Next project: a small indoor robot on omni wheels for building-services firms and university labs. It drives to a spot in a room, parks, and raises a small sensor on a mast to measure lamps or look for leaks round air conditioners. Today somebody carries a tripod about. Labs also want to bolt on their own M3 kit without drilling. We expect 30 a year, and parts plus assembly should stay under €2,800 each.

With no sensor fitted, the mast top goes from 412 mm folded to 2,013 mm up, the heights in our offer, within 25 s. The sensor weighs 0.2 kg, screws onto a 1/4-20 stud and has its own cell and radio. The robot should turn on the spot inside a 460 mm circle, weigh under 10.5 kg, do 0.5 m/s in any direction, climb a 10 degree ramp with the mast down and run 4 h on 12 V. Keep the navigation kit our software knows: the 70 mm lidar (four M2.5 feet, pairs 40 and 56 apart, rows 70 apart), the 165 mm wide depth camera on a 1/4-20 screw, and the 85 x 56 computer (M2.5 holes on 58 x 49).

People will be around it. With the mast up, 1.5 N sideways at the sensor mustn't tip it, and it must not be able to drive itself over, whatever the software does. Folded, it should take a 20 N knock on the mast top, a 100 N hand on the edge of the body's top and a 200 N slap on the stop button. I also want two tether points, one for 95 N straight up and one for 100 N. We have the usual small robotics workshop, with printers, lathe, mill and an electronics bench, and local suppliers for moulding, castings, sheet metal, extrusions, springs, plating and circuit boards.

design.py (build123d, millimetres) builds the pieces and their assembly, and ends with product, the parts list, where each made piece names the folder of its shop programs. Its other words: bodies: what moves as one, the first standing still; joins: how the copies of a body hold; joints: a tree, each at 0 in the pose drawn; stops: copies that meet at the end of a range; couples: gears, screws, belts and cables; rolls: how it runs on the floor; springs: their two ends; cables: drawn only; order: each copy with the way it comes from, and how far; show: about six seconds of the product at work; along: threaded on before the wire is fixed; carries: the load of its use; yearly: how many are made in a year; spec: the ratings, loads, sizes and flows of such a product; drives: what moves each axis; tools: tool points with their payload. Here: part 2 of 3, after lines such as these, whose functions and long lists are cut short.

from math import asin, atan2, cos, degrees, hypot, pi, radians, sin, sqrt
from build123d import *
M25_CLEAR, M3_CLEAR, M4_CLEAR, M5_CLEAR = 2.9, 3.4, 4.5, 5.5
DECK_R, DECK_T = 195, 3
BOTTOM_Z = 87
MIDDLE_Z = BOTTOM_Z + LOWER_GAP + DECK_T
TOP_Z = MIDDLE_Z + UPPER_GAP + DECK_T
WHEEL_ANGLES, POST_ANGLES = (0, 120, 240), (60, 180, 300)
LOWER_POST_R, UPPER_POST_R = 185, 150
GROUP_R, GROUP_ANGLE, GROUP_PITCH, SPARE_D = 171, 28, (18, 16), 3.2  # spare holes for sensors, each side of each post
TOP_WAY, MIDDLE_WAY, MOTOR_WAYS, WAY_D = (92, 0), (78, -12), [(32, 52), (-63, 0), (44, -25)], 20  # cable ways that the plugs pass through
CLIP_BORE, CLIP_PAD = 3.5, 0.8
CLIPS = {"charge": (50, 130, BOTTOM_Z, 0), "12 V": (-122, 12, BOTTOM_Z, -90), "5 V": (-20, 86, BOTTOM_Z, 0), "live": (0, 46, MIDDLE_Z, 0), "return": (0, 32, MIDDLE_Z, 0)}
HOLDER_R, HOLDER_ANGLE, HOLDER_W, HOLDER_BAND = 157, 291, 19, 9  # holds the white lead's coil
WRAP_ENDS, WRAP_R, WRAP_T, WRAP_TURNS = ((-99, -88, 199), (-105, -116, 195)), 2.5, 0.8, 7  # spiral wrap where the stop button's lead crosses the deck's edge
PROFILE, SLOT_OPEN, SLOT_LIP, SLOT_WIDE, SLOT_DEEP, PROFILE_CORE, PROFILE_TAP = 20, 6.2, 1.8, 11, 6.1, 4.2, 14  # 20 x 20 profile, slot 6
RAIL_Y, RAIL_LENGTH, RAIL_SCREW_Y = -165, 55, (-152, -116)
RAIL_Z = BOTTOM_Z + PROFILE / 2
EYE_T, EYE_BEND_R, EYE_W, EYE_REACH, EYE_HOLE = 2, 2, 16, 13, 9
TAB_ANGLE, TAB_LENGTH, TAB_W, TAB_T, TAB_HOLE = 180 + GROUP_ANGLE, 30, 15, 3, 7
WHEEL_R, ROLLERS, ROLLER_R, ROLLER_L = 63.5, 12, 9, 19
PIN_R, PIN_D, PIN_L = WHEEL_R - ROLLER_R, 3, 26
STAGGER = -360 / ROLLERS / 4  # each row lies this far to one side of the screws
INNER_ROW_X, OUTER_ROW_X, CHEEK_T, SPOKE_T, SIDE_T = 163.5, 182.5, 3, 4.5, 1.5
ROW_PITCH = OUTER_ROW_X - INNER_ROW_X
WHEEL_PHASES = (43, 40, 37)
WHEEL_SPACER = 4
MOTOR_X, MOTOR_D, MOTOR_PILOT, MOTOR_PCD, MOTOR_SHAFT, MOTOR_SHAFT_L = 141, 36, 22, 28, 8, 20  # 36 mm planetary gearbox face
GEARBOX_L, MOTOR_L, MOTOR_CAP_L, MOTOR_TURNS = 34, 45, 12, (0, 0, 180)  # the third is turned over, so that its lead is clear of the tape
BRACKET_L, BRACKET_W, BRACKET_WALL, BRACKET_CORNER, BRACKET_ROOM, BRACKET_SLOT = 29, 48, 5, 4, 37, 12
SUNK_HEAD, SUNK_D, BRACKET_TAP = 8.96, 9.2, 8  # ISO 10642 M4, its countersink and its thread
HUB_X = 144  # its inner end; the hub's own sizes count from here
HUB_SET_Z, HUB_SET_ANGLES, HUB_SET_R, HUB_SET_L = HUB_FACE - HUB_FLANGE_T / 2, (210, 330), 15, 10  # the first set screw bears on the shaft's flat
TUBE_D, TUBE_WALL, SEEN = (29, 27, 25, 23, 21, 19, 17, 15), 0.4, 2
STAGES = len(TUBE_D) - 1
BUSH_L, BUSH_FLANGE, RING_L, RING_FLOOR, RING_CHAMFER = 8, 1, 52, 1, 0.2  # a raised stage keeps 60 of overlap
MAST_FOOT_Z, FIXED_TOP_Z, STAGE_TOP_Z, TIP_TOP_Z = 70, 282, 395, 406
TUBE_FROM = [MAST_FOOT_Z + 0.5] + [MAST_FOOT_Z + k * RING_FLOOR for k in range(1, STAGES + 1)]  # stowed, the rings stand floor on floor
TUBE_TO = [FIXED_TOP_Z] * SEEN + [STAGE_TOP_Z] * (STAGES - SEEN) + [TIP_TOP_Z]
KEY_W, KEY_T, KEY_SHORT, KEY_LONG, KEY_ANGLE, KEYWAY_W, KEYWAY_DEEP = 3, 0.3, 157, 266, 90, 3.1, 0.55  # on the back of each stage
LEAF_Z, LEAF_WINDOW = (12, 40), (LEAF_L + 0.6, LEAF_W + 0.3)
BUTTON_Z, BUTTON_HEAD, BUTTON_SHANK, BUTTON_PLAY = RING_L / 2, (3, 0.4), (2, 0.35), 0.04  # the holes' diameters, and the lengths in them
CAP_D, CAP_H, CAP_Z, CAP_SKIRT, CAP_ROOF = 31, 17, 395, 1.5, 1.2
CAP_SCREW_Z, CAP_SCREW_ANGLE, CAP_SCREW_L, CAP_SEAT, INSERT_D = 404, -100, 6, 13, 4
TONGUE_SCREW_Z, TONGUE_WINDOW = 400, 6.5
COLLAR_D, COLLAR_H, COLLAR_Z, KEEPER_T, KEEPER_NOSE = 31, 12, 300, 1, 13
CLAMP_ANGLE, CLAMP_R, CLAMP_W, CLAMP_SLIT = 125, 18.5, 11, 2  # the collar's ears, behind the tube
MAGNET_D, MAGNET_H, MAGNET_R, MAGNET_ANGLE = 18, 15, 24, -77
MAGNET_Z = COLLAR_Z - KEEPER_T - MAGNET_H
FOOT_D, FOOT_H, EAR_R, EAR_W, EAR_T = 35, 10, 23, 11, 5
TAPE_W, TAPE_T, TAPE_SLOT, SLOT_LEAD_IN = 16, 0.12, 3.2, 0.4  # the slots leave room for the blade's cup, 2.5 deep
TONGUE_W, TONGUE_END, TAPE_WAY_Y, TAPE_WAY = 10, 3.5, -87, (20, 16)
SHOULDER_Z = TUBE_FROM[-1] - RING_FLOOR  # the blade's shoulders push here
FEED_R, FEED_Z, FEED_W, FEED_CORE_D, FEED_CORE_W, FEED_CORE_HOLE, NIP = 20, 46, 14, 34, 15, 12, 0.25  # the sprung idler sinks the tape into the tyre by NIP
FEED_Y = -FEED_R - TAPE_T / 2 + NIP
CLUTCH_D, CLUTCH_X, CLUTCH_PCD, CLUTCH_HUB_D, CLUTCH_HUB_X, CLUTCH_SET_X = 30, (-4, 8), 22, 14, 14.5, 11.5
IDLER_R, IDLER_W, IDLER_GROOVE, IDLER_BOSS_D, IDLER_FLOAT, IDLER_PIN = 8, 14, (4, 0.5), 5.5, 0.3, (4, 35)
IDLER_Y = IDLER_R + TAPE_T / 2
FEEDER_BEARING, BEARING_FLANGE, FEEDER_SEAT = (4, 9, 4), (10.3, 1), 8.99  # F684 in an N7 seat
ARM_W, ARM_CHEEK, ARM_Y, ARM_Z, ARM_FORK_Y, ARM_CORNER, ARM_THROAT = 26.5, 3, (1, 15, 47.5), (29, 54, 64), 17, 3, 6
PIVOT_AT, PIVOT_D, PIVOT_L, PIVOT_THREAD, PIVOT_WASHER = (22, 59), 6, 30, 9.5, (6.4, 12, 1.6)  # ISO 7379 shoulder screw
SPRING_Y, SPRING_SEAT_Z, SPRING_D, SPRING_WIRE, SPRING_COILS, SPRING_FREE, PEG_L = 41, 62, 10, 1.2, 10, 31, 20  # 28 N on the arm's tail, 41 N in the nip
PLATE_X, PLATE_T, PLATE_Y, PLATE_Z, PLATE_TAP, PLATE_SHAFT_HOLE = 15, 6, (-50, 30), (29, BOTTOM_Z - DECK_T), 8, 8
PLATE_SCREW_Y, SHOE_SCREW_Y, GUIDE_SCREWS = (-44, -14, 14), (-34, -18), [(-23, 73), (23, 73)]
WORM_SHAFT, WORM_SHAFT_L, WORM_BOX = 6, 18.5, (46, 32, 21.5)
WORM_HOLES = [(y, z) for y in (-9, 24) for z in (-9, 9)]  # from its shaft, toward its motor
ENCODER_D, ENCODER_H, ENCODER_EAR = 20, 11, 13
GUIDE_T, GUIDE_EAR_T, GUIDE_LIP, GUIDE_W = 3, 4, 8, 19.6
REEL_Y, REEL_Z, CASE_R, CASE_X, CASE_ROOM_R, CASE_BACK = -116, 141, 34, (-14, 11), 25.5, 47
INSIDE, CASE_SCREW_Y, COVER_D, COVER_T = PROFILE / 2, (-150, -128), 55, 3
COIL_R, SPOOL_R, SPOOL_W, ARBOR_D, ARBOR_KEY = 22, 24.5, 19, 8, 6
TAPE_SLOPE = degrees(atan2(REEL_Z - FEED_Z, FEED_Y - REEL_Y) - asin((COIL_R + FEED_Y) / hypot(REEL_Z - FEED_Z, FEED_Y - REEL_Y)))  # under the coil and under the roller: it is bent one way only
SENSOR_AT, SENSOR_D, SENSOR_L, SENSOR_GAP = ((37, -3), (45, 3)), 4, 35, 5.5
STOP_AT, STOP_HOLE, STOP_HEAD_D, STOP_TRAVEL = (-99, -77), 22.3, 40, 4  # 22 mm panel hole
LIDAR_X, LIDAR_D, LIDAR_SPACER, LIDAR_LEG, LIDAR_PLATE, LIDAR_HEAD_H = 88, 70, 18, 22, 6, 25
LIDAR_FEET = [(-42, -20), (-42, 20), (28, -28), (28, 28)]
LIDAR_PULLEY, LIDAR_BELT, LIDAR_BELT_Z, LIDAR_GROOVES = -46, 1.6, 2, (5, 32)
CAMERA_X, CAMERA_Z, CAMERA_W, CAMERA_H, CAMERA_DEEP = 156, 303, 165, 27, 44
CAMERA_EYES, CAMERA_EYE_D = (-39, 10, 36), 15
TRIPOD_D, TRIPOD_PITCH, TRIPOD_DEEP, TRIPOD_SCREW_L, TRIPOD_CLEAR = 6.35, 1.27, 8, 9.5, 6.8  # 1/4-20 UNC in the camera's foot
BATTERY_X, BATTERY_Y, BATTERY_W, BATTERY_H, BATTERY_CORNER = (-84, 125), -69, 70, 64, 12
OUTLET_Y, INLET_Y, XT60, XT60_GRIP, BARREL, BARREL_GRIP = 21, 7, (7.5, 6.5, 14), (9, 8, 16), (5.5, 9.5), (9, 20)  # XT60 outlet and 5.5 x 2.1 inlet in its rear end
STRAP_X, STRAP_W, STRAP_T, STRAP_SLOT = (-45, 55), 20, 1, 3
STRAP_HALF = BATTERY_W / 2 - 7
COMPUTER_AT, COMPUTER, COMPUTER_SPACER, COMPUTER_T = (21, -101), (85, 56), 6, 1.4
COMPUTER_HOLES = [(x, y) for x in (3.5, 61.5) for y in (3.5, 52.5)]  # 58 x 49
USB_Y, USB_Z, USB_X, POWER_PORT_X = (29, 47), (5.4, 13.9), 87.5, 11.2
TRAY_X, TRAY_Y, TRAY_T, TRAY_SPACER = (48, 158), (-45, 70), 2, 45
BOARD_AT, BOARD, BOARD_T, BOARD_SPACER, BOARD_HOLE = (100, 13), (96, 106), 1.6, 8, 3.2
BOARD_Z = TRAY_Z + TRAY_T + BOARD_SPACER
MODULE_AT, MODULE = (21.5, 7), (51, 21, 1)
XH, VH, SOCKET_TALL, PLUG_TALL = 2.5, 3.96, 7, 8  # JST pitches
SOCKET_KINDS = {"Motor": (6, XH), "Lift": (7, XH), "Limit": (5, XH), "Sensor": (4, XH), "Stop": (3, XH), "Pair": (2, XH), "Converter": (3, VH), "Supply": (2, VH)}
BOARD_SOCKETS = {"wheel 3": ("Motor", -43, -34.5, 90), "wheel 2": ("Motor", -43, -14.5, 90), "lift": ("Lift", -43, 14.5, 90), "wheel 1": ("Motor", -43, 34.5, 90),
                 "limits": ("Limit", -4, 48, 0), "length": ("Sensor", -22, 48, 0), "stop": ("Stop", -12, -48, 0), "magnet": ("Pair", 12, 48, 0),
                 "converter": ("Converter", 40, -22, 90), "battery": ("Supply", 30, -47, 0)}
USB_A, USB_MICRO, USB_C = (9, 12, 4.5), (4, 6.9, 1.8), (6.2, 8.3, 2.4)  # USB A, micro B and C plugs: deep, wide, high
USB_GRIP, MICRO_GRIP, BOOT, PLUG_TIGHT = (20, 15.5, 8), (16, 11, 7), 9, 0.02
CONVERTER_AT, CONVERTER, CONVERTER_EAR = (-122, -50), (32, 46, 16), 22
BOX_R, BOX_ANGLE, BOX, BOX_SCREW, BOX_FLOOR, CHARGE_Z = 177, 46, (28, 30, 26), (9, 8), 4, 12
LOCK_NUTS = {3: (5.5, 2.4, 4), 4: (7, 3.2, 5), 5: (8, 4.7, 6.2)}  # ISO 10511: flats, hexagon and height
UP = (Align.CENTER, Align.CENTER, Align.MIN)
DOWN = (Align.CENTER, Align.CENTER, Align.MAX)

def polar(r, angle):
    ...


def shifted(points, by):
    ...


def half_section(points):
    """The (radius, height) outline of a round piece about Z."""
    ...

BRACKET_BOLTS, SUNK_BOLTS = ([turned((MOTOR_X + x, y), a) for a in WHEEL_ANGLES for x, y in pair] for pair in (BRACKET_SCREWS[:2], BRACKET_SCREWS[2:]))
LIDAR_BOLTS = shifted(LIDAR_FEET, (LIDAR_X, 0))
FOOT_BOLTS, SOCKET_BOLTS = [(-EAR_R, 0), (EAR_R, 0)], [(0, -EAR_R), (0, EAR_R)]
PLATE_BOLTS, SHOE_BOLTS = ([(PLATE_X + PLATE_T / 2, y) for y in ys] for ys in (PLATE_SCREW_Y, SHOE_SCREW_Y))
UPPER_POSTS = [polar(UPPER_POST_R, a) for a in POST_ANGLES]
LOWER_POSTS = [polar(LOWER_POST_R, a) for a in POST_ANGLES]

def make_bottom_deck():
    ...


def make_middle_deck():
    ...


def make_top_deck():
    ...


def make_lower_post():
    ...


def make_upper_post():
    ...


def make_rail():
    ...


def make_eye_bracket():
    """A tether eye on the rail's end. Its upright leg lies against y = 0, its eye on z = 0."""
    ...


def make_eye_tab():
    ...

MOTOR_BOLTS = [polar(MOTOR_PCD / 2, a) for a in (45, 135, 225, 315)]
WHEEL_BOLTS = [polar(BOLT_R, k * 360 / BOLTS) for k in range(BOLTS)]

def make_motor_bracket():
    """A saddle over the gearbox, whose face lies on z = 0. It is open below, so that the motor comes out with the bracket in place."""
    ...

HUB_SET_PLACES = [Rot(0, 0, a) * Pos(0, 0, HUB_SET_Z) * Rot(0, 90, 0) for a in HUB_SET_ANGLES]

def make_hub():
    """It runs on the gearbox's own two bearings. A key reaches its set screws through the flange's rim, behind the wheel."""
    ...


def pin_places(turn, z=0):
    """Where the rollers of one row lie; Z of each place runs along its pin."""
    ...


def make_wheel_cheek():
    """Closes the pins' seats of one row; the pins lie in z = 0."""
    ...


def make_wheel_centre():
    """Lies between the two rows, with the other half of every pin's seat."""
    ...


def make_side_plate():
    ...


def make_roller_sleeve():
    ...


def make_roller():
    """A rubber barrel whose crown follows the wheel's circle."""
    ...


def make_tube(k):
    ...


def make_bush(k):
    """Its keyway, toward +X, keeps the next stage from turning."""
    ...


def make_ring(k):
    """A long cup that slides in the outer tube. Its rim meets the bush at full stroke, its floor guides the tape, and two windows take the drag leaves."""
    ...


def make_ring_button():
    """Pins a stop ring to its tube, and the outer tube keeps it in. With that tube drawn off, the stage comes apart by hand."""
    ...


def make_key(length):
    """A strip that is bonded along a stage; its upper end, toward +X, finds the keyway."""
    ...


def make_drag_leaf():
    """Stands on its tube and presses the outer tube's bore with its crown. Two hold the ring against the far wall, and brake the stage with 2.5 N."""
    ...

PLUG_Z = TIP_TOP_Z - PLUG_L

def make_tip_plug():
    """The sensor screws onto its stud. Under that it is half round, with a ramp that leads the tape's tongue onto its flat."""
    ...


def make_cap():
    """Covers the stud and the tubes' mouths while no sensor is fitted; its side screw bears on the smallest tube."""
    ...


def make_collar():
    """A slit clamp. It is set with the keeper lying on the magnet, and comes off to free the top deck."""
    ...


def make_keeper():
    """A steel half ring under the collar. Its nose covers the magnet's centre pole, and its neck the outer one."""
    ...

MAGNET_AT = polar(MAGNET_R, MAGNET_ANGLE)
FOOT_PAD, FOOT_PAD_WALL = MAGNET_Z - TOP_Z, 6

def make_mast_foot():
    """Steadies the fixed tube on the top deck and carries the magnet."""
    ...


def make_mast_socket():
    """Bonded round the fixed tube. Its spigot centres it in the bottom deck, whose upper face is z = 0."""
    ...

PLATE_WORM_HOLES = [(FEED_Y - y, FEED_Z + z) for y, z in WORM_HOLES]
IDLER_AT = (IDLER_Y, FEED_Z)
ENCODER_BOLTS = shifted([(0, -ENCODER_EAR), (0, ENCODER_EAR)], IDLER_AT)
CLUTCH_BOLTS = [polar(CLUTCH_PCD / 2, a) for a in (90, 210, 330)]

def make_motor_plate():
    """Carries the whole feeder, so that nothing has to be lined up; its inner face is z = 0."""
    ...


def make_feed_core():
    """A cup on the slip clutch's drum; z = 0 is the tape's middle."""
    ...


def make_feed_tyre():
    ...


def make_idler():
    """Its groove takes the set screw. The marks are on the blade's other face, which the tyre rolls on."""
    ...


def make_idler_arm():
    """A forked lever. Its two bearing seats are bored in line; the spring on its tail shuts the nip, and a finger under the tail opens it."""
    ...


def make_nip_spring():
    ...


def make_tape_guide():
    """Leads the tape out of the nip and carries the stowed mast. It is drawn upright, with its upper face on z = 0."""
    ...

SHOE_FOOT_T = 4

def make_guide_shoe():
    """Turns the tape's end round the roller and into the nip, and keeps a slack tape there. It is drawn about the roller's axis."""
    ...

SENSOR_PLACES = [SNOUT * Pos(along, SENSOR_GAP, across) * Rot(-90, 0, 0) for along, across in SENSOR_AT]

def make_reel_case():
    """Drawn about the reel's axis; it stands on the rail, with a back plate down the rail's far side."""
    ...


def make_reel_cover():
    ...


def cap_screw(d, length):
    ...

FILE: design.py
def button_screw(d, length):
    with BuildPart() as screw:
        revolve(half_section([(0, -length), (d / 2, -length), (d / 2, 0), (0.95 * d, 0), (0.95 * d, 0.08 * d), (0.86 * d, 0.22 * d), (0.38 * d, 0.55 * d), (0, 0.55 * d)]), Axis.Z)
    return screw.part


def sunk_screw(length):
    """M4, countersunk; z = 0 is the top of its head."""
    with BuildPart() as screw:
        revolve(half_section([(0, -length), (2, -length), (2, 2 - SUNK_HEAD / 2), (SUNK_HEAD / 2, 0), (0, 0)]), Axis.Z)
        with BuildSketch():
            RegularPolygon(2.5 / 2, 6, major_radius=False)
        extrude(amount=-1.5, mode=Mode.SUBTRACT)
    return screw.part


def set_screw(d, length):
    with BuildPart() as screw:
        Cylinder(d / 2, length, align=DOWN)
        chamfer(screw.edges().sort_by(Axis.Z)[0], 0.12 * d)
        with BuildSketch():
            RegularPolygon(d / 4, 6, major_radius=False)
        extrude(amount=-d / 2, mode=Mode.SUBTRACT)
    return screw.part


def ring(bore, outside, height):
    with BuildPart() as piece:
        Cylinder(outside / 2, height, align=UP)
        Hole(bore / 2)
    return piece.part


def make_insert():
    with BuildPart() as insert:
        Cylinder(INSERT_D / 2, 4, align=DOWN)
        Hole(3 / 2)
    return insert.part


def hexagon(bore, flats, height):
    """A nut, or a spacer that is tapped through."""
    with BuildPart() as piece:
        with BuildSketch():
            RegularPolygon(flats / 2, 6, major_radius=False)
            Circle(bore / 2, mode=Mode.SUBTRACT)
        extrude(amount=height)
    return piece.part


def lock_nut(d):
    flats, low, high = LOCK_NUTS[d]
    with BuildPart() as nut:
        add(hexagon(d, flats, low))
        add(ring(d, flats - 0.5, high))
    return nut.part


def make_lidar_spacer():
    with BuildPart() as spacer:
        add(hexagon(2.5, 4.5, LIDAR_SPACER))
        with Locations((0, 0, 8)):
            Cylinder(2.5 / 2, LIDAR_SPACER - 8 + 5, align=UP)
    return spacer.part


def make_slot_nut():
    """M5, for slot 6: z = 0 is the profile's face, and the slot runs along Y."""
    with BuildPart() as nut:
        with BuildSketch(Plane.XZ):
            side = [(2.9, -0.5), (2.9, -SLOT_LIP), (4.9, -SLOT_LIP), (4.9, -3.4), (3.4, -4.9)]
            Polygon(*side, *[(-x, z) for x, z in reversed(side)], align=None)
        extrude(amount=5, both=True)
        Hole(5 / 2)
    return nut.part


def dowel(d, length):
    with BuildPart() as pin:
        Cylinder(d / 2, length, align=UP)
        chamfer(pin.edges().filter_by(GeomType.CIRCLE), d / 10)
    return pin.part


def make_pivot_screw():
    """A shoulder screw; z = 0 is the face that it seats on."""
    r = PIVOT_D / 2 - 0.02
    with BuildPart() as screw:
        revolve(half_section([(0, -PIVOT_THREAD), (2.5, -PIVOT_THREAD), (2.5, 0), (r, 0), (r, PIVOT_L), (5, PIVOT_L), (5, PIVOT_L + 4), (4.5, PIVOT_L + 4.5), (0, PIVOT_L + 4.5)]), Axis.Z)
        with BuildSketch(Plane.XY.offset(PIVOT_L + 4.5)):
            RegularPolygon(3 / 2, 6, major_radius=False)
        extrude(amount=-2.5, mode=Mode.SUBTRACT)
    return screw.part


def flanged_bearing():
    """Inner and outer ring; the flange stands on z = 0."""
    (bore, outside, width), (flange, thick) = FEEDER_BEARING, BEARING_FLANGE
    with BuildPart() as inner:
        with Locations((0, 0, thick - width)):
            add(ring(bore, IDLER_BOSS_D + 0.1, width))
    with BuildPart() as outer:
        with Locations((0, 0, thick - width)):
            add(ring(IDLER_BOSS_D + 0.3, outside, width))
        add(ring(outside, flange, thick))
    return inner.part, outer.part


def make_grommet():
    r = WAY_D / 2
    with BuildPart() as piece:
        revolve(half_section([(r - 1.5, -1.5), (r + 2, -1.5), (r + 2, 0), (r, 0), (r, DECK_T), (r + 2, DECK_T), (r + 2, DECK_T + 1.5), (r - 1.5, DECK_T + 1.5)]), Axis.Z)
    return piece.part


def make_clip():
    """Sticks to a deck and grips a lead that runs along X."""
    with BuildPart() as clip:
        Box(12, 12, CLIP_PAD, align=UP)
        with BuildSketch(Plane.YZ), Locations((0, CLIP_PAD + CLIP_BORE / 2)):
            Circle(CLIP_BORE / 2 + CLIP_PAD - 0.1)
            Circle(CLIP_BORE / 2 - 0.01, mode=Mode.SUBTRACT)
            Rectangle(CLIP_BORE - 1.2, CLIP_BORE, align=(Align.CENTER, Align.MIN), mode=Mode.SUBTRACT)
        extrude(amount=4, both=True)
    return clip.part


def make_lead_holder():
    """Sticks to the deck; its band grips two turns of a lead that runs along X."""
    with BuildPart() as holder:
        with BuildSketch():
            RectangleRounded(HOLDER_W, HOLDER_W, 1.5)
        extrude(amount=CLIP_PAD)
        with BuildSketch(Plane.YZ), Locations((0, CLIP_PAD + CLIP_BORE)):
            RectangleRounded(CLIP_BORE + 4, 2 * (CLIP_BORE + CLIP_PAD), 2)
            SlotCenterToCenter(CLIP_BORE, CLIP_BORE - 0.02, rotation=90, mode=Mode.SUBTRACT)
        extrude(amount=HOLDER_BAND / 2, both=True)
    return holder.part


# ---------------------------------------------------------------- bought: drives
MOTOR_END = -GEARBOX_L - MOTOR_L - MOTOR_CAP_L
MOTOR_LEAD = (MOTOR_D / 2 + 3, MOTOR_END + MOTOR_CAP_L / 2)


def make_wheel_motor():
    """Gearbox, motor and encoder cap; the mounting face is z = 0."""
    r = MOTOR_D / 2
    with BuildPart() as motor:
        revolve(half_section([(0, MOTOR_END), (r - 1.5, MOTOR_END), (r - 0.5, MOTOR_END + 1), (r - 0.5, MOTOR_END + MOTOR_CAP_L), (r - 0.2, MOTOR_END + MOTOR_CAP_L), (r - 0.2, -GEARBOX_L - 2), (r - 1, -GEARBOX_L - 2),
                              (r - 1, -GEARBOX_L), (r, -GEARBOX_L), (r, 0), (MOTOR_PILOT / 2, 0), (MOTOR_PILOT / 2, 2), (MOTOR_SHAFT / 2 + 0.02, 2), (MOTOR_SHAFT / 2 + 0.02, -14), (0, -14)]), Axis.Z)
        with Locations((MOTOR_LEAD[0], 0, MOTOR_LEAD[1])):
            Box(8, 14, 6, align=(Align.MAX, Align.CENTER, Align.CENTER))
        with Locations(*MOTOR_BOLTS):
            Cylinder(3 / 2, 7, align=DOWN, mode=Mode.SUBTRACT)
    return motor.part


def flatted_shaft(d, inside, length, flat):
    """A gearbox's output shaft, with a flat 0.5 deep toward +X."""
    with BuildPart() as shaft:
        with Locations((0, 0, -inside)):
            Cylinder(d / 2 - 0.01, inside + length, align=UP)
        chamfer(shaft.edges().sort_by(Axis.Z)[-1], 0.4)
        with Locations((d / 2 - 0.5, 0, length)):
            Box(1, d, flat, align=(Align.MIN, Align.CENTER, Align.MAX), mode=Mode.SUBTRACT)
    return shaft.part


WORM_NOSE, WORM_MOTOR = 15, (24.4, 43)


def make_worm_motor():
    """The mounting face is z = 0, and the motor points along +X."""
    long, wide, deep = WORM_BOX
    with BuildPart() as motor:
        with BuildSketch(), Locations((long / 2 - WORM_NOSE, 0)):
            RectangleRounded(long, wide, 3)
        extrude(amount=-deep)
        with Locations(Pos(long - WORM_NOSE, 0, -0.2 - WORM_MOTOR[0] / 2) * Rot(0, 90, 0)):
            Cylinder(WORM_MOTOR[0] / 2, WORM_MOTOR[1], align=UP)
        Cylinder(WORM_SHAFT / 2 + 0.02, 16, align=DOWN, mode=Mode.SUBTRACT)
        with Locations(*WORM_HOLES):
            Cylinder(3 / 2, 6, align=DOWN, mode=Mode.SUBTRACT)
    return motor.part


def make_clutch_hub():
    """The slip clutch's inner part; z = 0 is the tape's middle."""
    bore, r, (low, high) = WORM_SHAFT / 2, CLUTCH_HUB_D / 2, CLUTCH_X
    with BuildPart() as hub:
        revolve(half_section([(bore, low + 0.5), (5, low + 0.5), (5, high), (r, high), (r, CLUTCH_HUB_X), (bore + 0.4, CLUTCH_HUB_X), (bore, CLUTCH_HUB_X - 0.4)]), Axis.Z)
        with Locations(Pos(0, 0, CLUTCH_SET_X) * Rot(90, 0, 0)):
            Cylinder(3 / 2, r, align=UP, mode=Mode.SUBTRACT)
    return hub.part


def make_clutch_drum():
    low, high = CLUTCH_X
    with BuildPart() as drum:
        with Locations((0, 0, low)):
            add(ring(10.04, CLUTCH_D, high - low))
            with Locations(*CLUTCH_BOLTS):
                Cylinder(3 / 2, 6, align=UP, mode=Mode.SUBTRACT)
    return drum.part


def make_encoder():
    with BuildPart() as encoder:
        Cylinder(ENCODER_D / 2, ENCODER_H, align=UP)
        with BuildSketch():
            SlotCenterToCenter(2 * ENCODER_EAR, 6)
        extrude(amount=2)
        Cylinder(4.03, ENCODER_H - 2, align=UP, mode=Mode.SUBTRACT)
        Cylinder(BEARING_FLANGE[0] / 2 + 0.35, BEARING_FLANGE[1] + 0.3, align=UP, mode=Mode.SUBTRACT)
        with GridLocations(2 * ENCODER_EAR, 0, 2, 1):
            Hole(M25_CLEAR / 2)
    return encoder.part


def make_arbor():
    """The tape cartridge's fixed part; its keyed end takes the return spring's torque."""
    with BuildPart() as arbor:
        with Locations((0, 0, -INSIDE)):
            Cylinder(ARBOR_D / 2, CASE_X[1] + INSIDE, align=UP)
            Cylinder(ARBOR_D / 2, 1.4, align=DOWN)
            with GridLocations(ARBOR_KEY + 2, 0, 2, 1):
                Box(2, ARBOR_D, 1.4, align=DOWN, mode=Mode.SUBTRACT)
        Hole(3 / 2)
    return arbor.part


def make_spool():
    """The cartridge's moving part, with the wound tape on it and the spring inside."""
    bore, side, tape = ARBOR_D / 2 + 0.04, SPOOL_W / 2, TAPE_W / 2 + 0.5
    half = [(bore, CASE_X[1] - 1.3), (6, CASE_X[1] - 1.3), (6, side), (SPOOL_R, side), (SPOOL_R, tape), (COIL_R - TAPE_T, tape)]
    with BuildPart() as spool:
        revolve(half_section([*half, *[(r, -z) for r, z in reversed(half)]]), Axis.Z)
    return spool.part


TAPE_LEAVES = (REEL_Y - COIL_R * sin(radians(TAPE_SLOPE)), REEL_Z - COIL_R * cos(radians(TAPE_SLOPE)))
TAPE_WRAP_R = -FEED_Y
TAPE_MEETS = (FEED_Y - TAPE_WRAP_R * sin(radians(TAPE_SLOPE)), FEED_Z - TAPE_WRAP_R * cos(radians(TAPE_SLOPE)))


def make_tape_run():
    """The run from the coil round the feed roller to the mast."""
    with BuildPart() as tape:
        with BuildSketch():
            with BuildLine():
                Line(TAPE_LEAVES, TAPE_MEETS)
                ThreePointArc(TAPE_MEETS, (FEED_Y, FEED_Z - TAPE_WRAP_R), (0, FEED_Z))
                Line((0, FEED_Z), (0, SHOULDER_Z))
            trace(line_width=TAPE_T)
        extrude(amount=TAPE_W / 2, both=True)
    return tape.part


def make_tape_tongue():
    """The blade's end, sheared narrow and pointed: it runs up inside the smallest tube and pulls the mast down by its screw. It is one strip with the run"""
    hole = TONGUE_SCREW_Z - SHOULDER_Z
    with BuildPart() as tongue:
        with BuildSketch(Plane.XZ) as outline:
            Rectangle(TONGUE_W, hole + TONGUE_END, align=(Align.CENTER, Align.MIN))
            chamfer(outline.vertices().group_by(Axis.Y)[-1], 3)
            with Locations((0, hole)):
                Circle(M3_CLEAR / 2, mode=Mode.SUBTRACT)
        extrude(amount=TAPE_T / 2, both=True)
    return tongue.part


def make_limit_sensor():
    with BuildPart() as sensor:
        Cylinder(SENSOR_D / 2, SENSOR_L, align=UP)
    return sensor.part


def make_magnet():
    with BuildPart() as magnet:
        Cylinder(MAGNET_D / 2, MAGNET_H, align=UP)
        Cylinder(3 / 2, 6, align=UP, mode=Mode.SUBTRACT)
        with Locations((0, 0, MAGNET_H - 8)):
            add(ring(7, MAGNET_D - 2.5, 8), mode=Mode.SUBTRACT)
    return magnet.part


# ---------------------------------------------------------------- bought: sensors, buttons and supply
def make_lidar_base():
    """Plate, legs and board; the legs stand on z = 0."""
    top = LIDAR_LEG + LIDAR_PLATE
    with BuildPart() as base:
        with BuildSketch(Plane.XY.offset(LIDAR_LEG)):
            Circle(LIDAR_D / 2 + 1)
            with Locations((LIDAR_PULLEY + 2, 0)):
                Circle(18)
            with Locations(*LIDAR_FEET[:2]):
                Circle(5)
            make_hull()
            with Locations(*LIDAR_FEET[2:]):
                Circle(5.5)
        extrude(amount=LIDAR_PLATE)
        with Locations(*LIDAR_FEET):
            Cylinder(2.7, LIDAR_LEG, align=UP)
            Cylinder(2.5 / 2, 7, align=UP, mode=Mode.SUBTRACT)
        with Locations((2, 0, LIDAR_LEG)):
            Cylinder(28, 5, align=DOWN)
        with Locations((LIDAR_PULLEY, 0, top)):
            Cylinder(3, LIDAR_PLATE, align=DOWN, mode=Mode.SUBTRACT)
        with Locations((0, 0, top)):
            Cylinder(10.04, LIDAR_PLATE, align=DOWN, mode=Mode.SUBTRACT)
    return base.part


def make_lidar_motor():
    with BuildPart() as motor:
        Cylinder(15, 14, align=DOWN)
        chamfer(motor.edges().sort_by(Axis.Z)[0], 1)
        Cylinder(1.02, 12, align=DOWN, mode=Mode.SUBTRACT)
    return motor.part


def make_lidar_pulley():
    """On the motor's shaft; z = 0 is the plate's upper face."""
    r, low, high, end = LIDAR_GROOVES[0], LIDAR_BELT_Z - 0.1, LIDAR_BELT_Z + LIDAR_BELT + 0.1, -LIDAR_PLATE - 12
    with BuildPart() as pulley:
        revolve(half_section([(0, end), (1, end), (1, 0.6), (r + 2, 0.6), (r + 2, low), (r, low), (r, high), (r + 2, high), (r + 2, 6), (r, 6), (r, 5), (1.5, 5), (1.5, 6), (0, 6)]), Axis.Z)
    return pulley.part


def make_lidar_belt():
    small, large = LIDAR_GROOVES
    slope = degrees(asin((large - small) / -LIDAR_PULLEY))
    with BuildPart() as belt:
        with BuildSketch(Plane.XY.offset(LIDAR_BELT_Z)):
            for out, mode in ((LIDAR_BELT, Mode.ADD), (0, Mode.SUBTRACT)):
                with BuildLine():
                    (x0, y0), (x1, y1) = shifted([polar(small + out, 90 + slope)], (LIDAR_PULLEY, 0))[0], polar(large + out, 90 + slope)
                    ThreePointArc((x0, -y0), (LIDAR_PULLEY - small - out, 0), (x0, y0))
                    Line((x0, y0), (x1, y1))
                    ThreePointArc((x1, y1), (large + out, 0), (x1, -y1))
                    Line((x1, -y1), (x0, -y0))
                make_face(mode=mode)
        extrude(amount=LIDAR_BELT)
    return belt.part


def make_lidar_head():
    with BuildPart() as head:
        with Locations((0, 0, 0.5)):
            Cylinder(LIDAR_D / 2, LIDAR_HEAD_H, align=UP)
            fillet(head.edges().sort_by(Axis.Z)[-1], 1.5)
            Cylinder(10, LIDAR_PLATE + 0.45, align=DOWN)
        with Locations((0, 0, LIDAR_BELT_Z - 0.1)):
            add(ring(2 * LIDAR_GROOVES[1], LIDAR_D, LIDAR_BELT + 0.2), mode=Mode.SUBTRACT)
        with Locations((0, 0, LIDAR_HEAD_H + 0.5)):
            Cylinder(15, 0.4, align=DOWN, mode=Mode.SUBTRACT)
            with PolarLocations(28.5, 3, 3):
                Cylinder(2.7, 5, align=DOWN, mode=Mode.SUBTRACT)
        with BuildSketch(Plane.XZ.offset(LIDAR_D / 2 - 8)), Locations((3, 14)):  # the optics' window
            RectangleRounded(18, 10, 3)
        extrude(amount=10, mode=Mode.SUBTRACT)
    return head.part


def make_camera():
    """It looks along +X."""
    half, high = CAMERA_W / 2, CAMERA_H / 2
    end = [(half - 11, high), (half - 1, 6), (half, 0), (half - 1, -6), (half - 9, -high)]
    with BuildPart() as camera:
        with BuildSketch(Plane.YZ) as face:
            Polygon(*[(y, z) for y, z in reversed(end)], *[(-y, z) for y, z in end], align=None)
            fillet(face.vertices().filter_by(lambda v: abs(v.Y) > 1), 5)
        extrude(amount=CAMERA_DEEP / 2, both=True)
        chamfer(camera.faces().sort_by(Axis.X)[-1].edges(), 0.8)
        with BuildSketch(Plane.YZ.offset(CAMERA_DEEP / 2 - 1.5)):  # seam behind the front plate
            add(face.sketch_local)
            offset(amount=-0.5, mode=Mode.SUBTRACT)
        extrude(amount=-0.6, mode=Mode.SUBTRACT)
        with BuildSketch(Plane.YZ.offset(CAMERA_DEEP / 2)):
            with Locations(*[(y, 1) for y in CAMERA_EYES]):
                Circle(CAMERA_EYE_D / 2)
            with Locations((-24, 4.5), (-24, -2.5)):
                Circle(2)
        extrude(amount=-2, mode=Mode.SUBTRACT)
        with GridLocations(0, CAMERA_W - 1.5, 1, 2):
            Box(CAMERA_DEEP - 3, 1.5, 2.5, mode=Mode.SUBTRACT)
    return camera.part


def make_camera_trim():
    with BuildPart() as trim:
        Box(CAMERA_DEEP - 3, 1.5, 2.5)
    return trim.part


def make_camera_lens():
    with BuildPart() as lens:
        Cylinder(CAMERA_EYE_D / 2, 1, align=UP)
    return lens.part


def make_camera_foot():
    with BuildPart() as foot:
        with BuildSketch():
            RectangleRounded(40, 80, 10)
        extrude(amount=8)
        fillet(foot.edges().group_by(Axis.Z)[-1], 2)
        with BuildSketch():
            RectangleRounded(24, 30, 5)
        extrude(amount=CAMERA_Z - CAMERA_H / 2 - TOP_Z)
        Cylinder(TRIPOD_D / 2, TRIPOD_DEEP, align=UP, mode=Mode.SUBTRACT)
    return foot.part


STOP_BEZEL, STOP_DEEP, POWER_DEEP = 13, 38, 42


def make_stop_body():
    with BuildPart() as body:
        revolve(half_section([(0, -STOP_DEEP), (10, -STOP_DEEP), (10, -16), (11, -16), (11, 0), (14, 0), (14, 4), (13.2, 4.5), (13.2, STOP_BEZEL - 0.8), (12.4, STOP_BEZEL), (8.04, STOP_BEZEL), (8.04, 2 - STOP_TRAVEL), (0, 2 - STOP_TRAVEL)]), Axis.Z)
        with PolarLocations(14.2, 18):
            Cylinder(0.8, 4.5, align=UP, mode=Mode.SUBTRACT)
    return body.part


def make_stop_head():
    r, neck = STOP_HEAD_D / 2, STOP_BEZEL + STOP_TRAVEL
    with BuildPart() as head:
        with BuildSketch(Plane.XZ) as section:
            with BuildLine():
                Polyline((0, neck + 11), (0, 2), (8, 2), (8, neck), (14, neck), (14, neck + 3.5), (r, neck + 3.5), (r, neck + 8.5))
                RadiusArc((r, neck + 8.5), (0, neck + 11), -82)
            make_face()
            fillet(section.vertices().group_by(Axis.X)[-1], 1.5)
        revolve(axis=Axis.Z)
    return head.part


def make_power_button():
    with BuildPart() as button:
        revolve(half_section([(0, -14), (9.5, -14), (9.5, 0), (11.5, 0), (11.5, 1.2), (9.5, 3), (8, 3), (8, 2), (7.4, 2), (7.4, 3), (0, 3)]), Axis.Z)
    return button.part


def make_power_contacts():
    with BuildPart() as block:
        with Locations((0, 0, -14)):
            Cylinder(9.4, POWER_DEEP - 14, align=DOWN)
    return block.part


def battery_section(less=0):
    with BuildSketch(Plane.YZ) as section:
        Rectangle(BATTERY_W - 2 * less, BATTERY_H - 2 * less)
        chamfer(section.vertices(), BATTERY_CORNER - 0.6 * less)
    return section.sketch


def make_battery():
    """A portable pack along X, with a bumper at each end. Its front lies back in a rim, with four vent panels, two rows of slots and a catch."""
    length, bumper, lid = BATTERY_X[1] - BATTERY_X[0], 26, 7
    with BuildPart() as pack:
        extrude(battery_section(), length, dir=(1, 0, 0))
        chamfer(pack.faces().filter_by(Axis.X).edges(), 4)
        for x in (bumper, length - bumper, length - lid):  # seams
            extrude(Pos(x, 0, 0) * (battery_section() - battery_section(1)), 1.2, dir=(1, 0, 0), mode=Mode.SUBTRACT)
        extrude(Pos(length, 0, 0) * battery_section(7), 1, dir=(-1, 0, 0), mode=Mode.SUBTRACT)
        with BuildSketch(Plane.YZ.offset(length)):
            with GridLocations(22, 17, 2, 2):
                RectangleRounded(9, 12, 2)
            with GridLocations(0, 28, 1, 2), GridLocations(0, 4, 1, 3):
                SlotOverall(8, 2)
        extrude(amount=-3, mode=Mode.SUBTRACT)
        with Locations(Pos(length - lid, (BATTERY_W - BATTERY_CORNER) / 2, (BATTERY_CORNER - BATTERY_H) / 2) * Rot(45, 0, 0)):
            Box(12, 11, 4)
        with Locations((0, OUTLET_Y, 0)):
            Box(*XT60, align=(Align.MIN, Align.CENTER, Align.CENTER), mode=Mode.SUBTRACT)
        with Locations(Pos(0, INLET_Y, 0) * Rot(0, 90, 0)):
            Cylinder(BARREL[0] / 2, BARREL[1], align=UP, mode=Mode.SUBTRACT)
    return pack.part


def make_barrel_plug():
    """The barrel points to -X from the socket's mouth."""
    (d, deep), (grip, long) = BARREL, BARREL_GRIP
    with BuildPart() as plug:
        with BuildSketch():
            Polygon((-deep, 0), (long, 0), (long, 2.5), (long - 7, grip / 2), (0, grip / 2), (0, (d + PLUG_TIGHT) / 2), (-deep, (d + PLUG_TIGHT) / 2), align=None)
        revolve(axis=Axis.X)
    return plug.part


def make_strap():
    """Round the battery and under the deck; z = 0 is the deck's upper face."""
    wide, corner, under = BATTERY_W / 2, BATTERY_CORNER, -DECK_T
    side = [(STRAP_HALF, under), (STRAP_HALF, 0), (wide, corner), (wide, BATTERY_H - corner), (wide - corner, BATTERY_H)]
    with BuildPart() as strap:
        with BuildSketch(Plane.YZ):
            inside = Polygon(*side, *[(-y, z) for y, z in reversed(side)], align=None)
            offset(amount=STRAP_T, kind=Kind.INTERSECTION)
            add(inside, mode=Mode.SUBTRACT)
        extrude(amount=STRAP_W / 2, both=True)
    return strap.part


def make_computer():
    with BuildPart() as board:
        with BuildSketch():
            RectangleRounded(*COMPUTER, 3, align=Align.MIN)
        extrude(amount=COMPUTER_T)
        with Locations(*COMPUTER_HOLES):
            Hole(2.75 / 2)
        with Locations((0, 0, COMPUTER_T)):
            for at, size in (((32.5, 52.5), (51, 5, 8.5)), ((27, 31), (14, 14, 6)), ((55, 30), (9, 9, 1.2)), ((45, 11.5), (3, 21, 5.5)), ((53.5, 6), (7, 12, 6))):
                with Locations(at):
                    Box(*size, align=UP)
    return board.part


def make_computer_ports():
    """The metal shells of the network socket and the two double USB sockets, drawn as one body"""
    front = (Align.MAX, Align.CENTER, Align.MIN)
    with BuildPart() as ports:
        with Locations((USB_X, 10.25, COMPUTER_T)):
            Box(21, 16, 13.5, align=front)
            with Locations((0, 0, 2.5)):
                Box(14, 12, 8.5, align=front, mode=Mode.SUBTRACT)
        with Locations(*[(USB_X, y, COMPUTER_T) for y in USB_Y]):
            Box(17, 14, 16, align=front)
        with Locations((USB_X - 12, 10.25, COMPUTER_T)):
            Box(4, USB_Y[1] - 10.25, 1, align=(Align.MAX, Align.MIN, Align.MIN))
        with Locations(*[(USB_X, y, z) for y in USB_Y for z in USB_Z]):
            Box(*USB_A, align=(Align.MAX, Align.CENTER, Align.CENTER), mode=Mode.SUBTRACT)
    return ports.part


def usb_socket(tongue):
    """Its mouth is x = 0 and faces +X."""
    with BuildPart() as socket:
        Box(tongue[0] + 1.2, tongue[1] + 1, 3.2, align=(Align.MAX, Align.CENTER, Align.CENTER))
        Box(*tongue, align=(Align.MAX, Align.CENTER, Align.CENTER), mode=Mode.SUBTRACT)
    return socket.part


def flat_plug(tongue, grip, boot=0):
    """The tongue points to -X from the socket's mouth."""
    with BuildPart() as plug:
        Box(tongue[0], tongue[1] + PLUG_TIGHT, tongue[2] + PLUG_TIGHT, align=(Align.MAX, Align.CENTER, Align.CENTER))
        with BuildSketch(Plane.YZ):
            RectangleRounded(grip[1], grip[2], 2)
        extrude(amount=grip[0])
        if boot:
            with Locations(Pos(grip[0], 0, 0) * Rot(0, 90, 0)):
                Cone(3.2, 2.5, boot, align=UP)
    return plug.part


def make_module():
    """The microcontroller module, with its USB socket at +X."""
    with BuildPart() as module:
        Box(*MODULE, align=UP)
        Box(7, 7, MODULE[2] + 1, align=UP)
        with Locations((MODULE[0] / 2 + 1, 0, MODULE[2] + 1.6)):
            add(usb_socket(USB_MICRO))
    return module.part


def socket_size(ways, pitch):
    return ((ways + 1) * pitch, 2.3 * pitch)


def make_socket(ways, pitch):
    """A shrouded header with a slot for its plug's key."""
    long, wide = socket_size(ways, pitch)
    with BuildPart() as socket:
        Box(long, wide, SOCKET_TALL, align=UP)
        with Locations((0, 0, 2)):
            Box(long - 1.6, wide - 1.6, SOCKET_TALL, align=UP, mode=Mode.SUBTRACT)
            Box(1.6, wide, SOCKET_TALL, align=(Align.CENTER, Align.MIN, Align.MIN), mode=Mode.SUBTRACT)
    return socket.part


def make_plug(ways, pitch):
    long, wide = socket_size(ways, pitch)
    with BuildPart() as plug:
        Box(long - 1.6 + PLUG_TIGHT, wide - 1.6 + PLUG_TIGHT, PLUG_TALL, align=UP)
        Box(1.4, wide / 2, PLUG_TALL, align=(Align.CENTER, Align.MIN, Align.MIN))
    return plug.part


def make_converter():
    with BuildPart() as converter:
        Box(*CONVERTER, align=UP)
        with Locations((0, 0, CONVERTER[2])), GridLocations(5, 0, 6, 1):
            Box(2.5, CONVERTER[1], 7, align=DOWN, mode=Mode.SUBTRACT)
        with BuildSketch():
            SlotCenterToCenter(2 * CONVERTER_EAR, 10)
        extrude(amount=2)
        with GridLocations(2 * CONVERTER_EAR, 0, 2, 1):
            Hole(M3_CLEAR / 2)
    return converter.part


def make_charge_socket():
    with BuildPart() as socket:
        revolve(half_section([(0, -11), (6, -11), (6, 0), (8, 0), (8, 3), (6.2, 3), (6.2, 1), (4.8, 1), (4.8, -6), (0, -6)]), Axis.Z)
    return socket.part

# ---------------------------------------------------------------- places
OVER = Rot(180, 0, 0)
ALONG_X = Plane.YZ.location  # a piece's X, Y and Z become the robot's y, z and x


def axle(k, x):
    """On the axle of wheel k, x from the mast."""
    return Rot(0, 0, WHEEL_ANGLES[k]) * Pos(x, 0, WHEEL_R) * ALONG_X


def wheel(k, x):
    return axle(k, x) * Rot(0, 0, WHEEL_PHASES[k])


def across(x, y=0, z=0):
    """With Z across the rail, as the tape drive's pieces are drawn."""
    return Pos(x, y, z) * ALONG_X


def on(points, z):
    return [Pos(x, y, z) for x, y in points]


def under(points, z):
    return [Pos(x, y, z) * OVER for x, y in points]


def board_place(name, z=0):
    _, x, y, turn = BOARD_SOCKETS[name]
    return Pos(*BOARD_AT, BOARD_Z + BOARD_T) * Pos(x, y, z) * Rot(0, 0, turn)


def on_board(kind, z=0):
    return [board_place(name, z) for name, socket in BOARD_SOCKETS.items() if socket[0] == kind]


def on_tube(k, angle, z):
    """On the outside of tube k, z above its lower end: X runs up it, and Z points outward."""
    return Rot(0, 0, angle + 180) * Pos(-TUBE_D[k] / 2, 0, TUBE_FROM[k] + z) * Rot(0, -90, 0)


WHEELS, MOVING = range(len(WHEEL_ANGLES)), range(1, STAGES + 1)
MOTORS = [axle(k, MOTOR_X) * Rot(0, 0, MOTOR_TURNS[k]) for k in WHEELS]
HUB_SET_SCREWS = [wheel(k, HUB_X) * place * Pos(0, 0, MOTOR_SHAFT / 2 - less + HUB_SET_L) for k in WHEELS for place, less in zip(HUB_SET_PLACES, (0.5, 0))]
ROLLER_PLACES = [wheel(k, x) * place for k in WHEELS for x, turn in ((INNER_ROW_X, -STAGGER), (OUTER_ROW_X, STAGGER)) for place in pin_places(turn)]
WHEEL_FACE_X = OUTER_ROW_X + CHEEK_T + SIDE_T
BOTTOM_UNDER, MIDDLE_UNDER, TOP_UNDER = (z - DECK_T for z in (BOTTOM_Z, MIDDLE_Z, TOP_Z))
POST_SEATS = under(LOWER_POSTS, BOTTOM_UNDER) + on(LOWER_POSTS, MIDDLE_Z) + under(UPPER_POSTS, MIDDLE_UNDER) + on(UPPER_POSTS, TOP_Z)
CASE_SEATS = [across(CASE_X[0], y, RAIL_Z) * Rot(0, 180, 0) for y in CASE_SCREW_Y]
EYE_SEAT = Pos(0, RAIL_Y - EYE_T, RAIL_Z) * Rot(90, 0, 0)
SLOT_NUTS = under([(0, y) for y in RAIL_SCREW_Y], BOTTOM_Z) + [seat * Pos(0, 0, CASE_X[0] + INSIDE) * Rot(0, 0, 90) for seat in CASE_SEATS]
FEEDER_BEARINGS = [across(0, *IDLER_AT) * turn * Pos(0, 0, ARM_W / 2) for turn in (OVER, Pos())]
ENCODER_PLACE = FEEDER_BEARINGS[0] * Rot(0, 0, 90)
WORM = across(PLATE_X + PLATE_T, FEED_Y, FEED_Z) * Rot(0, 180, 0)
PIVOT = across(PLATE_X, *PIVOT_AT) * OVER
REEL, FEED = across(0, REEL_Y, REEL_Z), across(0, FEED_Y, FEED_Z)
CAP, KEYED = Rot(0, 0, CAP_SCREW_ANGLE), Rot(0, 0, KEY_ANGLE)
CAP_SIDE = CAP * Pos(0, 0, CAP_SCREW_Z) * Rot(0, 90, 0)
COLLAR = Rot(0, 0, CLAMP_ANGLE) * Pos(0, 0, COLLAR_Z)
CLAMP = COLLAR * Pos(CLAMP_R, 0, COLLAR_H / 2) * Rot(90, 0, 0)
LIDAR = Pos(LIDAR_X, 0, TOP_Z + LIDAR_SPACER)
CAMERA = Pos(CAMERA_X, 0, CAMERA_Z)
COMPUTER_Z = BOTTOM_Z + COMPUTER_SPACER
COMPUTER_PLACE = Pos(*COMPUTER_AT, COMPUTER_Z)
POWER_PORT = COMPUTER_PLACE * Pos(POWER_PORT_X, -1, COMPUTER_T + 1.6) * Rot(0, 0, -90)
USB_PORTS = [COMPUTER_PLACE * Pos(USB_X, y, z) for y in USB_Y for z in USB_Z]
MODULE_PLACE = Pos(*BOARD_AT, BOARD_Z + BOARD_T) * Pos(*MODULE_AT)
MODULE_PORT = MODULE_PLACE * Pos(MODULE[0] / 2 + 1, 0, MODULE[2] + 1.6)
BATTERY = Pos(BATTERY_X[0], BATTERY_Y, MIDDLE_Z + BATTERY_H / 2)
BATTERY_OUTLET, BATTERY_INLET = (BATTERY * Pos(0, y, 0) * Rot(0, 0, 180) for y in (OUTLET_Y, INLET_Y))
CLIP_PLACES = {name: Pos(x, y, z) * Rot(0, 0, turn) for name, (x, y, z, turn) in CLIPS.items()}
HOLDER = Rot(0, 0, HOLDER_ANGLE) * Pos(HOLDER_R, 0, BOTTOM_Z) * Rot(0, 0, -90)
WRAP_WAY = Vector(WRAP_ENDS[1]) - Vector(WRAP_ENDS[0])
WRAP = Plane(WRAP_ENDS[0], z_dir=WRAP_WAY).location
CHARGE_BOX = Rot(0, 0, BOX_ANGLE) * Pos(BOX_R, 0, BOTTOM_Z)
CHARGE_PORT = CHARGE_BOX * Pos(0, -BOX[1] / 2, CHARGE_Z) * Rot(90, 0, 0)

if __name__ == "__main__":
    m25x5, m25x8, m25x14 = (cap_screw(2.5, length) for length in (5, 8, 14))
    m3x5, m3x8, m3x10, m3x12, m3x16 = (cap_screw(3, length) for length in (5, 8, 10, 12, 16))
    m4x10, m4x14, m4x40 = (cap_screw(4, length) for length in (10, 14, 40))
    m5x8, m5x10, m5x12 = (cap_screw(5, length) for length in (8, 10, 12))
    washer, slot_nut, m25_nut, m3_nut, m4_nut = ring(5.3, 10, 1), make_slot_nut(), hexagon(2.5, 5, 2), lock_nut(3), lock_nut(4)
    lower_post, upper_post, bracket, wheel_motor, hub = make_lower_post(), make_upper_post(), make_motor_bracket(), make_wheel_motor(), make_hub()
    wheel_shaft, hub_screw, wheel_spacer = flatted_shaft(MOTOR_SHAFT, 14, MOTOR_SHAFT_L, 15), set_screw(4, HUB_SET_L), ring(4.2, 7, WHEEL_SPACER)
    centre, cheek, side_plate, roller, sleeve, pin = make_wheel_centre(), make_wheel_cheek(), make_side_plate(), make_roller(), make_roller_sleeve(), dowel(PIN_D, PIN_L)
    feeder_inner, feeder_outer = flanged_bearing()
    short_key, long_key, drag_leaf, ring_button, pivot_washer, m3_set_screw = make_key(KEY_SHORT), make_key(KEY_LONG), make_drag_leaf(), make_ring_button(), ring(*PIVOT_WASHER), set_screw(3, 4)
    worm_screw, limit_sensor, lidar_spacer, lens, trim, strap = button_screw(3, 10), make_limit_sensor(), make_lidar_spacer(), make_camera_lens(), make_camera_trim(), make_strap()
    computer_spacer, tray_spacer, board_spacer = ring(2.7, 5, COMPUTER_SPACER), hexagon(3, 5.5, TRAY_SPACER), hexagon(3, 5.5, BOARD_SPACER)
    grommet, clip, usb_lead = make_grommet(), make_clip(), flat_plug(USB_A, USB_GRIP, BOOT)
    sockets, plugs = ({kind: make(*size) for kind, size in SOCKET_KINDS.items()} for make in (make_socket, make_plug))
    assembly = Compound(children=[
        Pos(0, 0, BOTTOM_UNDER) * make_bottom_deck(),  # Bottom deck-1
        Pos(0, 0, MIDDLE_UNDER) * make_middle_deck(),  # Middle deck-1
        Pos(0, 0, TOP_UNDER) * make_top_deck(),  # Top deck-1
        *[Rot(0, 0, a) * Pos(LOWER_POST_R, 0, BOTTOM_Z) * lower_post for a in POST_ANGLES],  # Lower post
        *[Rot(0, 0, a) * Pos(UPPER_POST_R, 0, MIDDLE_Z) * upper_post for a in POST_ANGLES],  # Upper post
        *[seat * washer for seat in POST_SEATS],  # Post washer
        *[seat * Pos(0, 0, 1) * m5x12 for seat in POST_SEATS],  # Post screw
        Pos(0, RAIL_Y, RAIL_Z) * Rot(-90, 0, 0) * make_rail(),  # Rail-1
        *[place * slot_nut for place in SLOT_NUTS],  # Slot nut
        *[place * m5x8 for place in under([(0, y) for y in RAIL_SCREW_Y], BOTTOM_UNDER)],  # Rail screw
        Pos(0, RAIL_Y, BOTTOM_Z) * make_eye_bracket(),  # Eye bracket-1
        Rot(0, 0, TAB_ANGLE) * Pos(GROUP_R, 0, BOTTOM_UNDER - TAB_T) * make_eye_tab(),  # Eye tab-1
        EYE_SEAT * washer,  # Eye washer-1
        EYE_SEAT * Pos(0, 0, 1) * m5x12,  # Eye screw-1
        Pos(*polar(GROUP_R, TAB_ANGLE), BOTTOM_Z) * cap_screw(5, 14),  # Tab screw-1
        Pos(*polar(GROUP_R, TAB_ANGLE), BOTTOM_UNDER - TAB_T) * OVER * lock_nut(5),  # Tab nut-1
        *[axle(k, MOTOR_X) * bracket for k in WHEELS],  # Motor bracket
        *[place * m4x10 for place in on(BRACKET_BOLTS, BOTTOM_Z)],  # Bracket screw
        *[place * sunk_screw(10) for place in on(SUNK_BOLTS, BOTTOM_Z - (SUNK_D - SUNK_HEAD) / 2)],  # Sunk screw
        *[place * wheel_motor for place in MOTORS],  # Wheel motor
        *[wheel(k, MOTOR_X) * Rot(0, 0, HUB_SET_ANGLES[0]) * wheel_shaft for k in WHEELS],  # Wheel motor shaft
        *[axle(k, MOTOR_X) * place * m3x10 for k in WHEELS for place in on(MOTOR_BOLTS, BRACKET_WALL)],  # Motor screw
        *[wheel(k, HUB_X) * hub for k in WHEELS],  # Hub
        *[place * hub_screw for place in HUB_SET_SCREWS],  # Hub set screw
        *[wheel(k, x) * turn * side_plate for k in WHEELS for x, turn in ((INNER_ROW_X - CHEEK_T, OVER), (OUTER_ROW_X + CHEEK_T, Pos()))],  # Side plate
        *[wheel(k, x) * turn * cheek for k in WHEELS for x, turn in ((INNER_ROW_X, OVER), (OUTER_ROW_X, Pos()))],  # Wheel cheek
        *[wheel(k, INNER_ROW_X + ROW_PITCH / 2) * centre for k in WHEELS],  # Wheel centre
        *[place * roller for place in ROLLER_PLACES],  # Roller
        *[place * sleeve for place in ROLLER_PLACES],  # Roller sleeve
        *[place * Pos(0, 0, -PIN_L / 2) * pin for place in ROLLER_PLACES],  # Roller pin
        *[wheel(k, WHEEL_FACE_X) * place * wheel_spacer for k in WHEELS for place in on(WHEEL_BOLTS, 0)],  # Wheel spacer
        *[wheel(k, WHEEL_FACE_X) * place * m4x40 for k in WHEELS for place in on(WHEEL_BOLTS, WHEEL_SPACER)],  # Wheel screw
        across(PLATE_X) * make_motor_plate(),  # Motor plate-1
        *[place * m3x10 for place in on(PLATE_BOLTS, BOTTOM_Z)],  # Feeder screw
        WORM * make_worm_motor(),  # Lift motor-1
        WORM * Rot(0, 0, -90) * flatted_shaft(WORM_SHAFT, 16, WORM_SHAFT_L, 15),  # Lift motor shaft-1
        *[across(PLATE_X) * place * worm_screw for place in under(PLATE_WORM_HOLES, 0)],  # Lift motor screw
        FEED * make_clutch_hub(),  # Clutch hub-1
        FEED * make_clutch_drum(),  # Clutch drum-1
        Pos(CLUTCH_SET_X, FEED_Y, FEED_Z - WORM_SHAFT / 2 + 0.5 - 4) * OVER * m3_set_screw,  # Feed set screw-1
        FEED * make_feed_core(),  # Feed core-1
        FEED * make_feed_tyre(),  # Feed tyre-1
        *[FEED * place * m3x8 for place in under(CLUTCH_BOLTS, -FEED_CORE_W / 2)],  # Feed screw
        across(0) * make_idler_arm(),  # Idler arm-1
        PIVOT * make_pivot_screw(),  # Pivot screw-1
        *[PIVOT * Pos(0, 0, z) * pivot_washer for z in (0, PIVOT_L - PIVOT_WASHER[2])],  # Pivot washer
        Pos(0, SPRING_Y, SPRING_SEAT_Z) * make_nip_spring(),  # Nip spring-1
        Pos(0, SPRING_Y, BOTTOM_Z) * cap_screw(3, PEG_L),  # Spring peg-1
        Pos(0, SPRING_Y, BOTTOM_UNDER) * OVER * m3_nut,  # Peg nut-1
        across(0, *IDLER_AT) * make_idler(),  # Idler-1
        FEEDER_BEARINGS[1] * Pos(0, 0, BEARING_FLANGE[1] - IDLER_PIN[1]) * dowel(*IDLER_PIN),  # Idler pin-1
        Pos(0, IDLER_Y, FEED_Z - IDLER_PIN[0] / 2 - 4) * OVER * m3_set_screw,  # Idler set screw-1
        *[place * feeder_outer for place in FEEDER_BEARINGS],  # Feeder bearing outer
        *[place * feeder_inner for place in FEEDER_BEARINGS],  # Feeder bearing inner
        ENCODER_PLACE * make_encoder(),  # Length encoder-1
        ENCODER_PLACE * Pos(0, 0, 1.5) * ring(IDLER_PIN[0], 8, ENCODER_H - 4),  # Length encoder hub-1
        *[across(-ARM_W / 2 - 2) * place * m25x5 for place in under(ENCODER_BOLTS, 0)],  # Encoder screw
        Pos(0, 0, MAST_FOOT_Z) * make_tape_guide(),  # Tape guide-1
        *[across(PLATE_X - GUIDE_EAR_T) * place * m3x10 for place in under(GUIDE_SCREWS, 0)],  # Guide screw
        FEED * make_guide_shoe(),  # Guide shoe-1
        *[place * m3x10 for place in under(SHOE_BOLTS, PLATE_Z[0] - SHOE_FOOT_T)],  # Shoe screw
        *[seat * washer for seat in CASE_SEATS],  # Feeder washer
        REEL * make_reel_case(),  # Reel case-1
        *[seat * Pos(0, 0, 1) * m5x10 for seat in CASE_SEATS],  # Case screw
        REEL * Pos(0, 0, CASE_X[1]) * make_reel_cover(),  # Reel cover-1
        REEL * make_arbor(),  # Reel arbor-1
        REEL * make_spool(),  # Reel spool-1
        *[REEL * place * m3x8 for place in (Pos(0, 0, CASE_X[0]) * OVER, Pos(0, 0, CASE_X[1] + COVER_T - 1))],  # Arbor screw
        REEL * SENSOR_PLACES[0] * limit_sensor,  # Home sensor-1
        REEL * SENSOR_PLACES[1] * limit_sensor,  # Stripe sensor-1
        across(0) * make_tape_run(),  # Tape run-1
        Pos(0, 0, SHOULDER_Z) * make_tape_tongue(),  # Tape tongue-1
        Pos(0, 0, TUBE_FROM[0]) * make_tube(0),  # Tube 29-1
        Pos(0, 0, TUBE_FROM[1]) * make_tube(1),  # Tube 27-1
        Pos(0, 0, TUBE_FROM[2]) * make_tube(2),  # Tube 25-1
        Pos(0, 0, TUBE_FROM[3]) * make_tube(3),  # Tube 23-1
        Pos(0, 0, TUBE_FROM[4]) * make_tube(4),  # Tube 21-1
        Pos(0, 0, TUBE_FROM[5]) * make_tube(5),  # Tube 19-1
        Pos(0, 0, TUBE_FROM[6]) * make_tube(6),  # Tube 17-1
        Pos(0, 0, TUBE_FROM[7]) * make_tube(7),  # Tube 15-1
        KEYED * Pos(0, 0, TUBE_TO[0]) * make_bush(0),  # Guide bush 29-1
        KEYED * Pos(0, 0, TUBE_TO[1]) * make_bush(1),  # Guide bush 27-1
        KEYED * Pos(0, 0, TUBE_TO[2]) * make_bush(2),  # Guide bush 25-1
        KEYED * Pos(0, 0, TUBE_TO[3]) * make_bush(3),  # Guide bush 23-1
        KEYED * Pos(0, 0, TUBE_TO[4]) * make_bush(4),  # Guide bush 21-1
        KEYED * Pos(0, 0, TUBE_TO[5]) * make_bush(5),  # Guide bush 19-1
        KEYED * Pos(0, 0, TUBE_TO[6]) * make_bush(6),  # Guide bush 17-1
        Pos(0, 0, TUBE_FROM[1]) * make_ring(1),  # Stop ring 27-1
        Pos(0, 0, TUBE_FROM[2]) * make_ring(2),  # Stop ring 25-1
        Pos(0, 0, TUBE_FROM[3]) * make_ring(3),  # Stop ring 23-1
        Pos(0, 0, TUBE_FROM[4]) * make_ring(4),  # Stop ring 21-1
        Pos(0, 0, TUBE_FROM[5]) * make_ring(5),  # Stop ring 19-1
        Pos(0, 0, TUBE_FROM[6]) * make_ring(6),  # Stop ring 17-1
        Pos(0, 0, TUBE_FROM[7]) * make_ring(7),  # Stop ring 15-1
        *[on_tube(k, KEY_ANGLE, RING_L) * short_key for k in MOVING[:SEEN]],  # Short key
        *[on_tube(k, KEY_ANGLE, RING_L) * long_key for k in MOVING[SEEN:]],  # Long key
        *[on_tube(k, KEY_ANGLE, z) * drag_leaf for k in MOVING for z in LEAF_Z],  # Drag leaf
        *[on_tube(k, angle, BUTTON_Z) * ring_button for k in MOVING for angle in (0, 180)],  # Ring button
        Pos(0, 0, BOTTOM_Z) * make_mast_socket(),  # Mast socket-1
        *[place * m4x14 for place in on(SOCKET_BOLTS, BOTTOM_Z + EAR_T)],  # Socket screw
        *[place * m4_nut for place in under(SOCKET_BOLTS, BOTTOM_UNDER)],  # Socket nut
        Pos(0, 0, PLUG_Z) * make_tip_plug(),  # Tip plug-1
        Pos(0, TAPE_T / 2, TONGUE_SCREW_Z) * Rot(-90, 0, 0) * button_screw(3, 5),  # Tongue screw-1
        CAP * Pos(0, 0, CAP_Z) * make_cap(),  # Cap-1
        CAP_SIDE * Pos(0, 0, CAP_SEAT) * make_insert(),  # Cap insert-1
        CAP_SIDE * Pos(0, 0, TUBE_D[-1] / 2 + CAP_SCREW_L) * cap_screw(3, CAP_SCREW_L),  # Cap screw-1
        COLLAR * make_collar(),  # Collar-1
        CLAMP * Pos(0, 0, CLAMP_W / 2) * m3x16,  # Collar screw-1
        CLAMP * OVER * Pos(0, 0, CLAMP_W / 2) * m3_nut,  # Collar nut-1
        Rot(0, 0, MAGNET_ANGLE) * Pos(0, 0, COLLAR_Z - KEEPER_T) * make_keeper(),  # Keeper-1
        Pos(0, 0, TOP_Z) * make_mast_foot(),  # Mast foot-1
        *[place * m4x14 for place in on(FOOT_BOLTS, TOP_Z + EAR_T)],  # Foot screw
        *[place * m4_nut for place in under(FOOT_BOLTS, TOP_UNDER)],  # Foot nut
        Pos(*MAGNET_AT, MAGNET_Z) * make_magnet(),  # Magnet-1
        Pos(*MAGNET_AT, MAGNET_Z + MAGNET_H - 8) * ring(7, MAGNET_D - 2.5, 7.8),  # Magnet coil-1
        Pos(*MAGNET_AT, MAGNET_Z - FOOT_PAD_WALL) * OVER * m3x10,  # Magnet screw-1
        LIDAR * make_lidar_base(),  # Lidar base-1
        LIDAR * Pos(LIDAR_PULLEY, 0, LIDAR_LEG) * make_lidar_motor(),  # Lidar motor-1
        LIDAR * Pos(0, 0, LIDAR_LEG + LIDAR_PLATE) * make_lidar_head(),  # Lidar head-1
        LIDAR * Pos(LIDAR_PULLEY, 0, LIDAR_LEG + LIDAR_PLATE) * make_lidar_pulley(),  # Lidar pulley-1
        LIDAR * Pos(0, 0, LIDAR_LEG + LIDAR_PLATE) * make_lidar_belt(),  # Lidar belt-1
        *[place * lidar_spacer for place in on(LIDAR_BOLTS, TOP_Z)],  # Lidar spacer
        *[place * m25x8 for place in under(LIDAR_BOLTS, TOP_UNDER)],  # Lidar screw
        CAMERA * make_camera(),  # Camera-1
        Pos(CAMERA_X, 0, TOP_Z) * make_camera_foot(),  # Camera foot-1
        *[CAMERA * across(CAMERA_DEEP / 2 - 2, y, 1) * lens for y in CAMERA_EYES],  # Camera lens
        *[CAMERA * Pos(0, side * (CAMERA_W - 1.5) / 2, 0) * trim for side in (-1, 1)],  # Camera trim
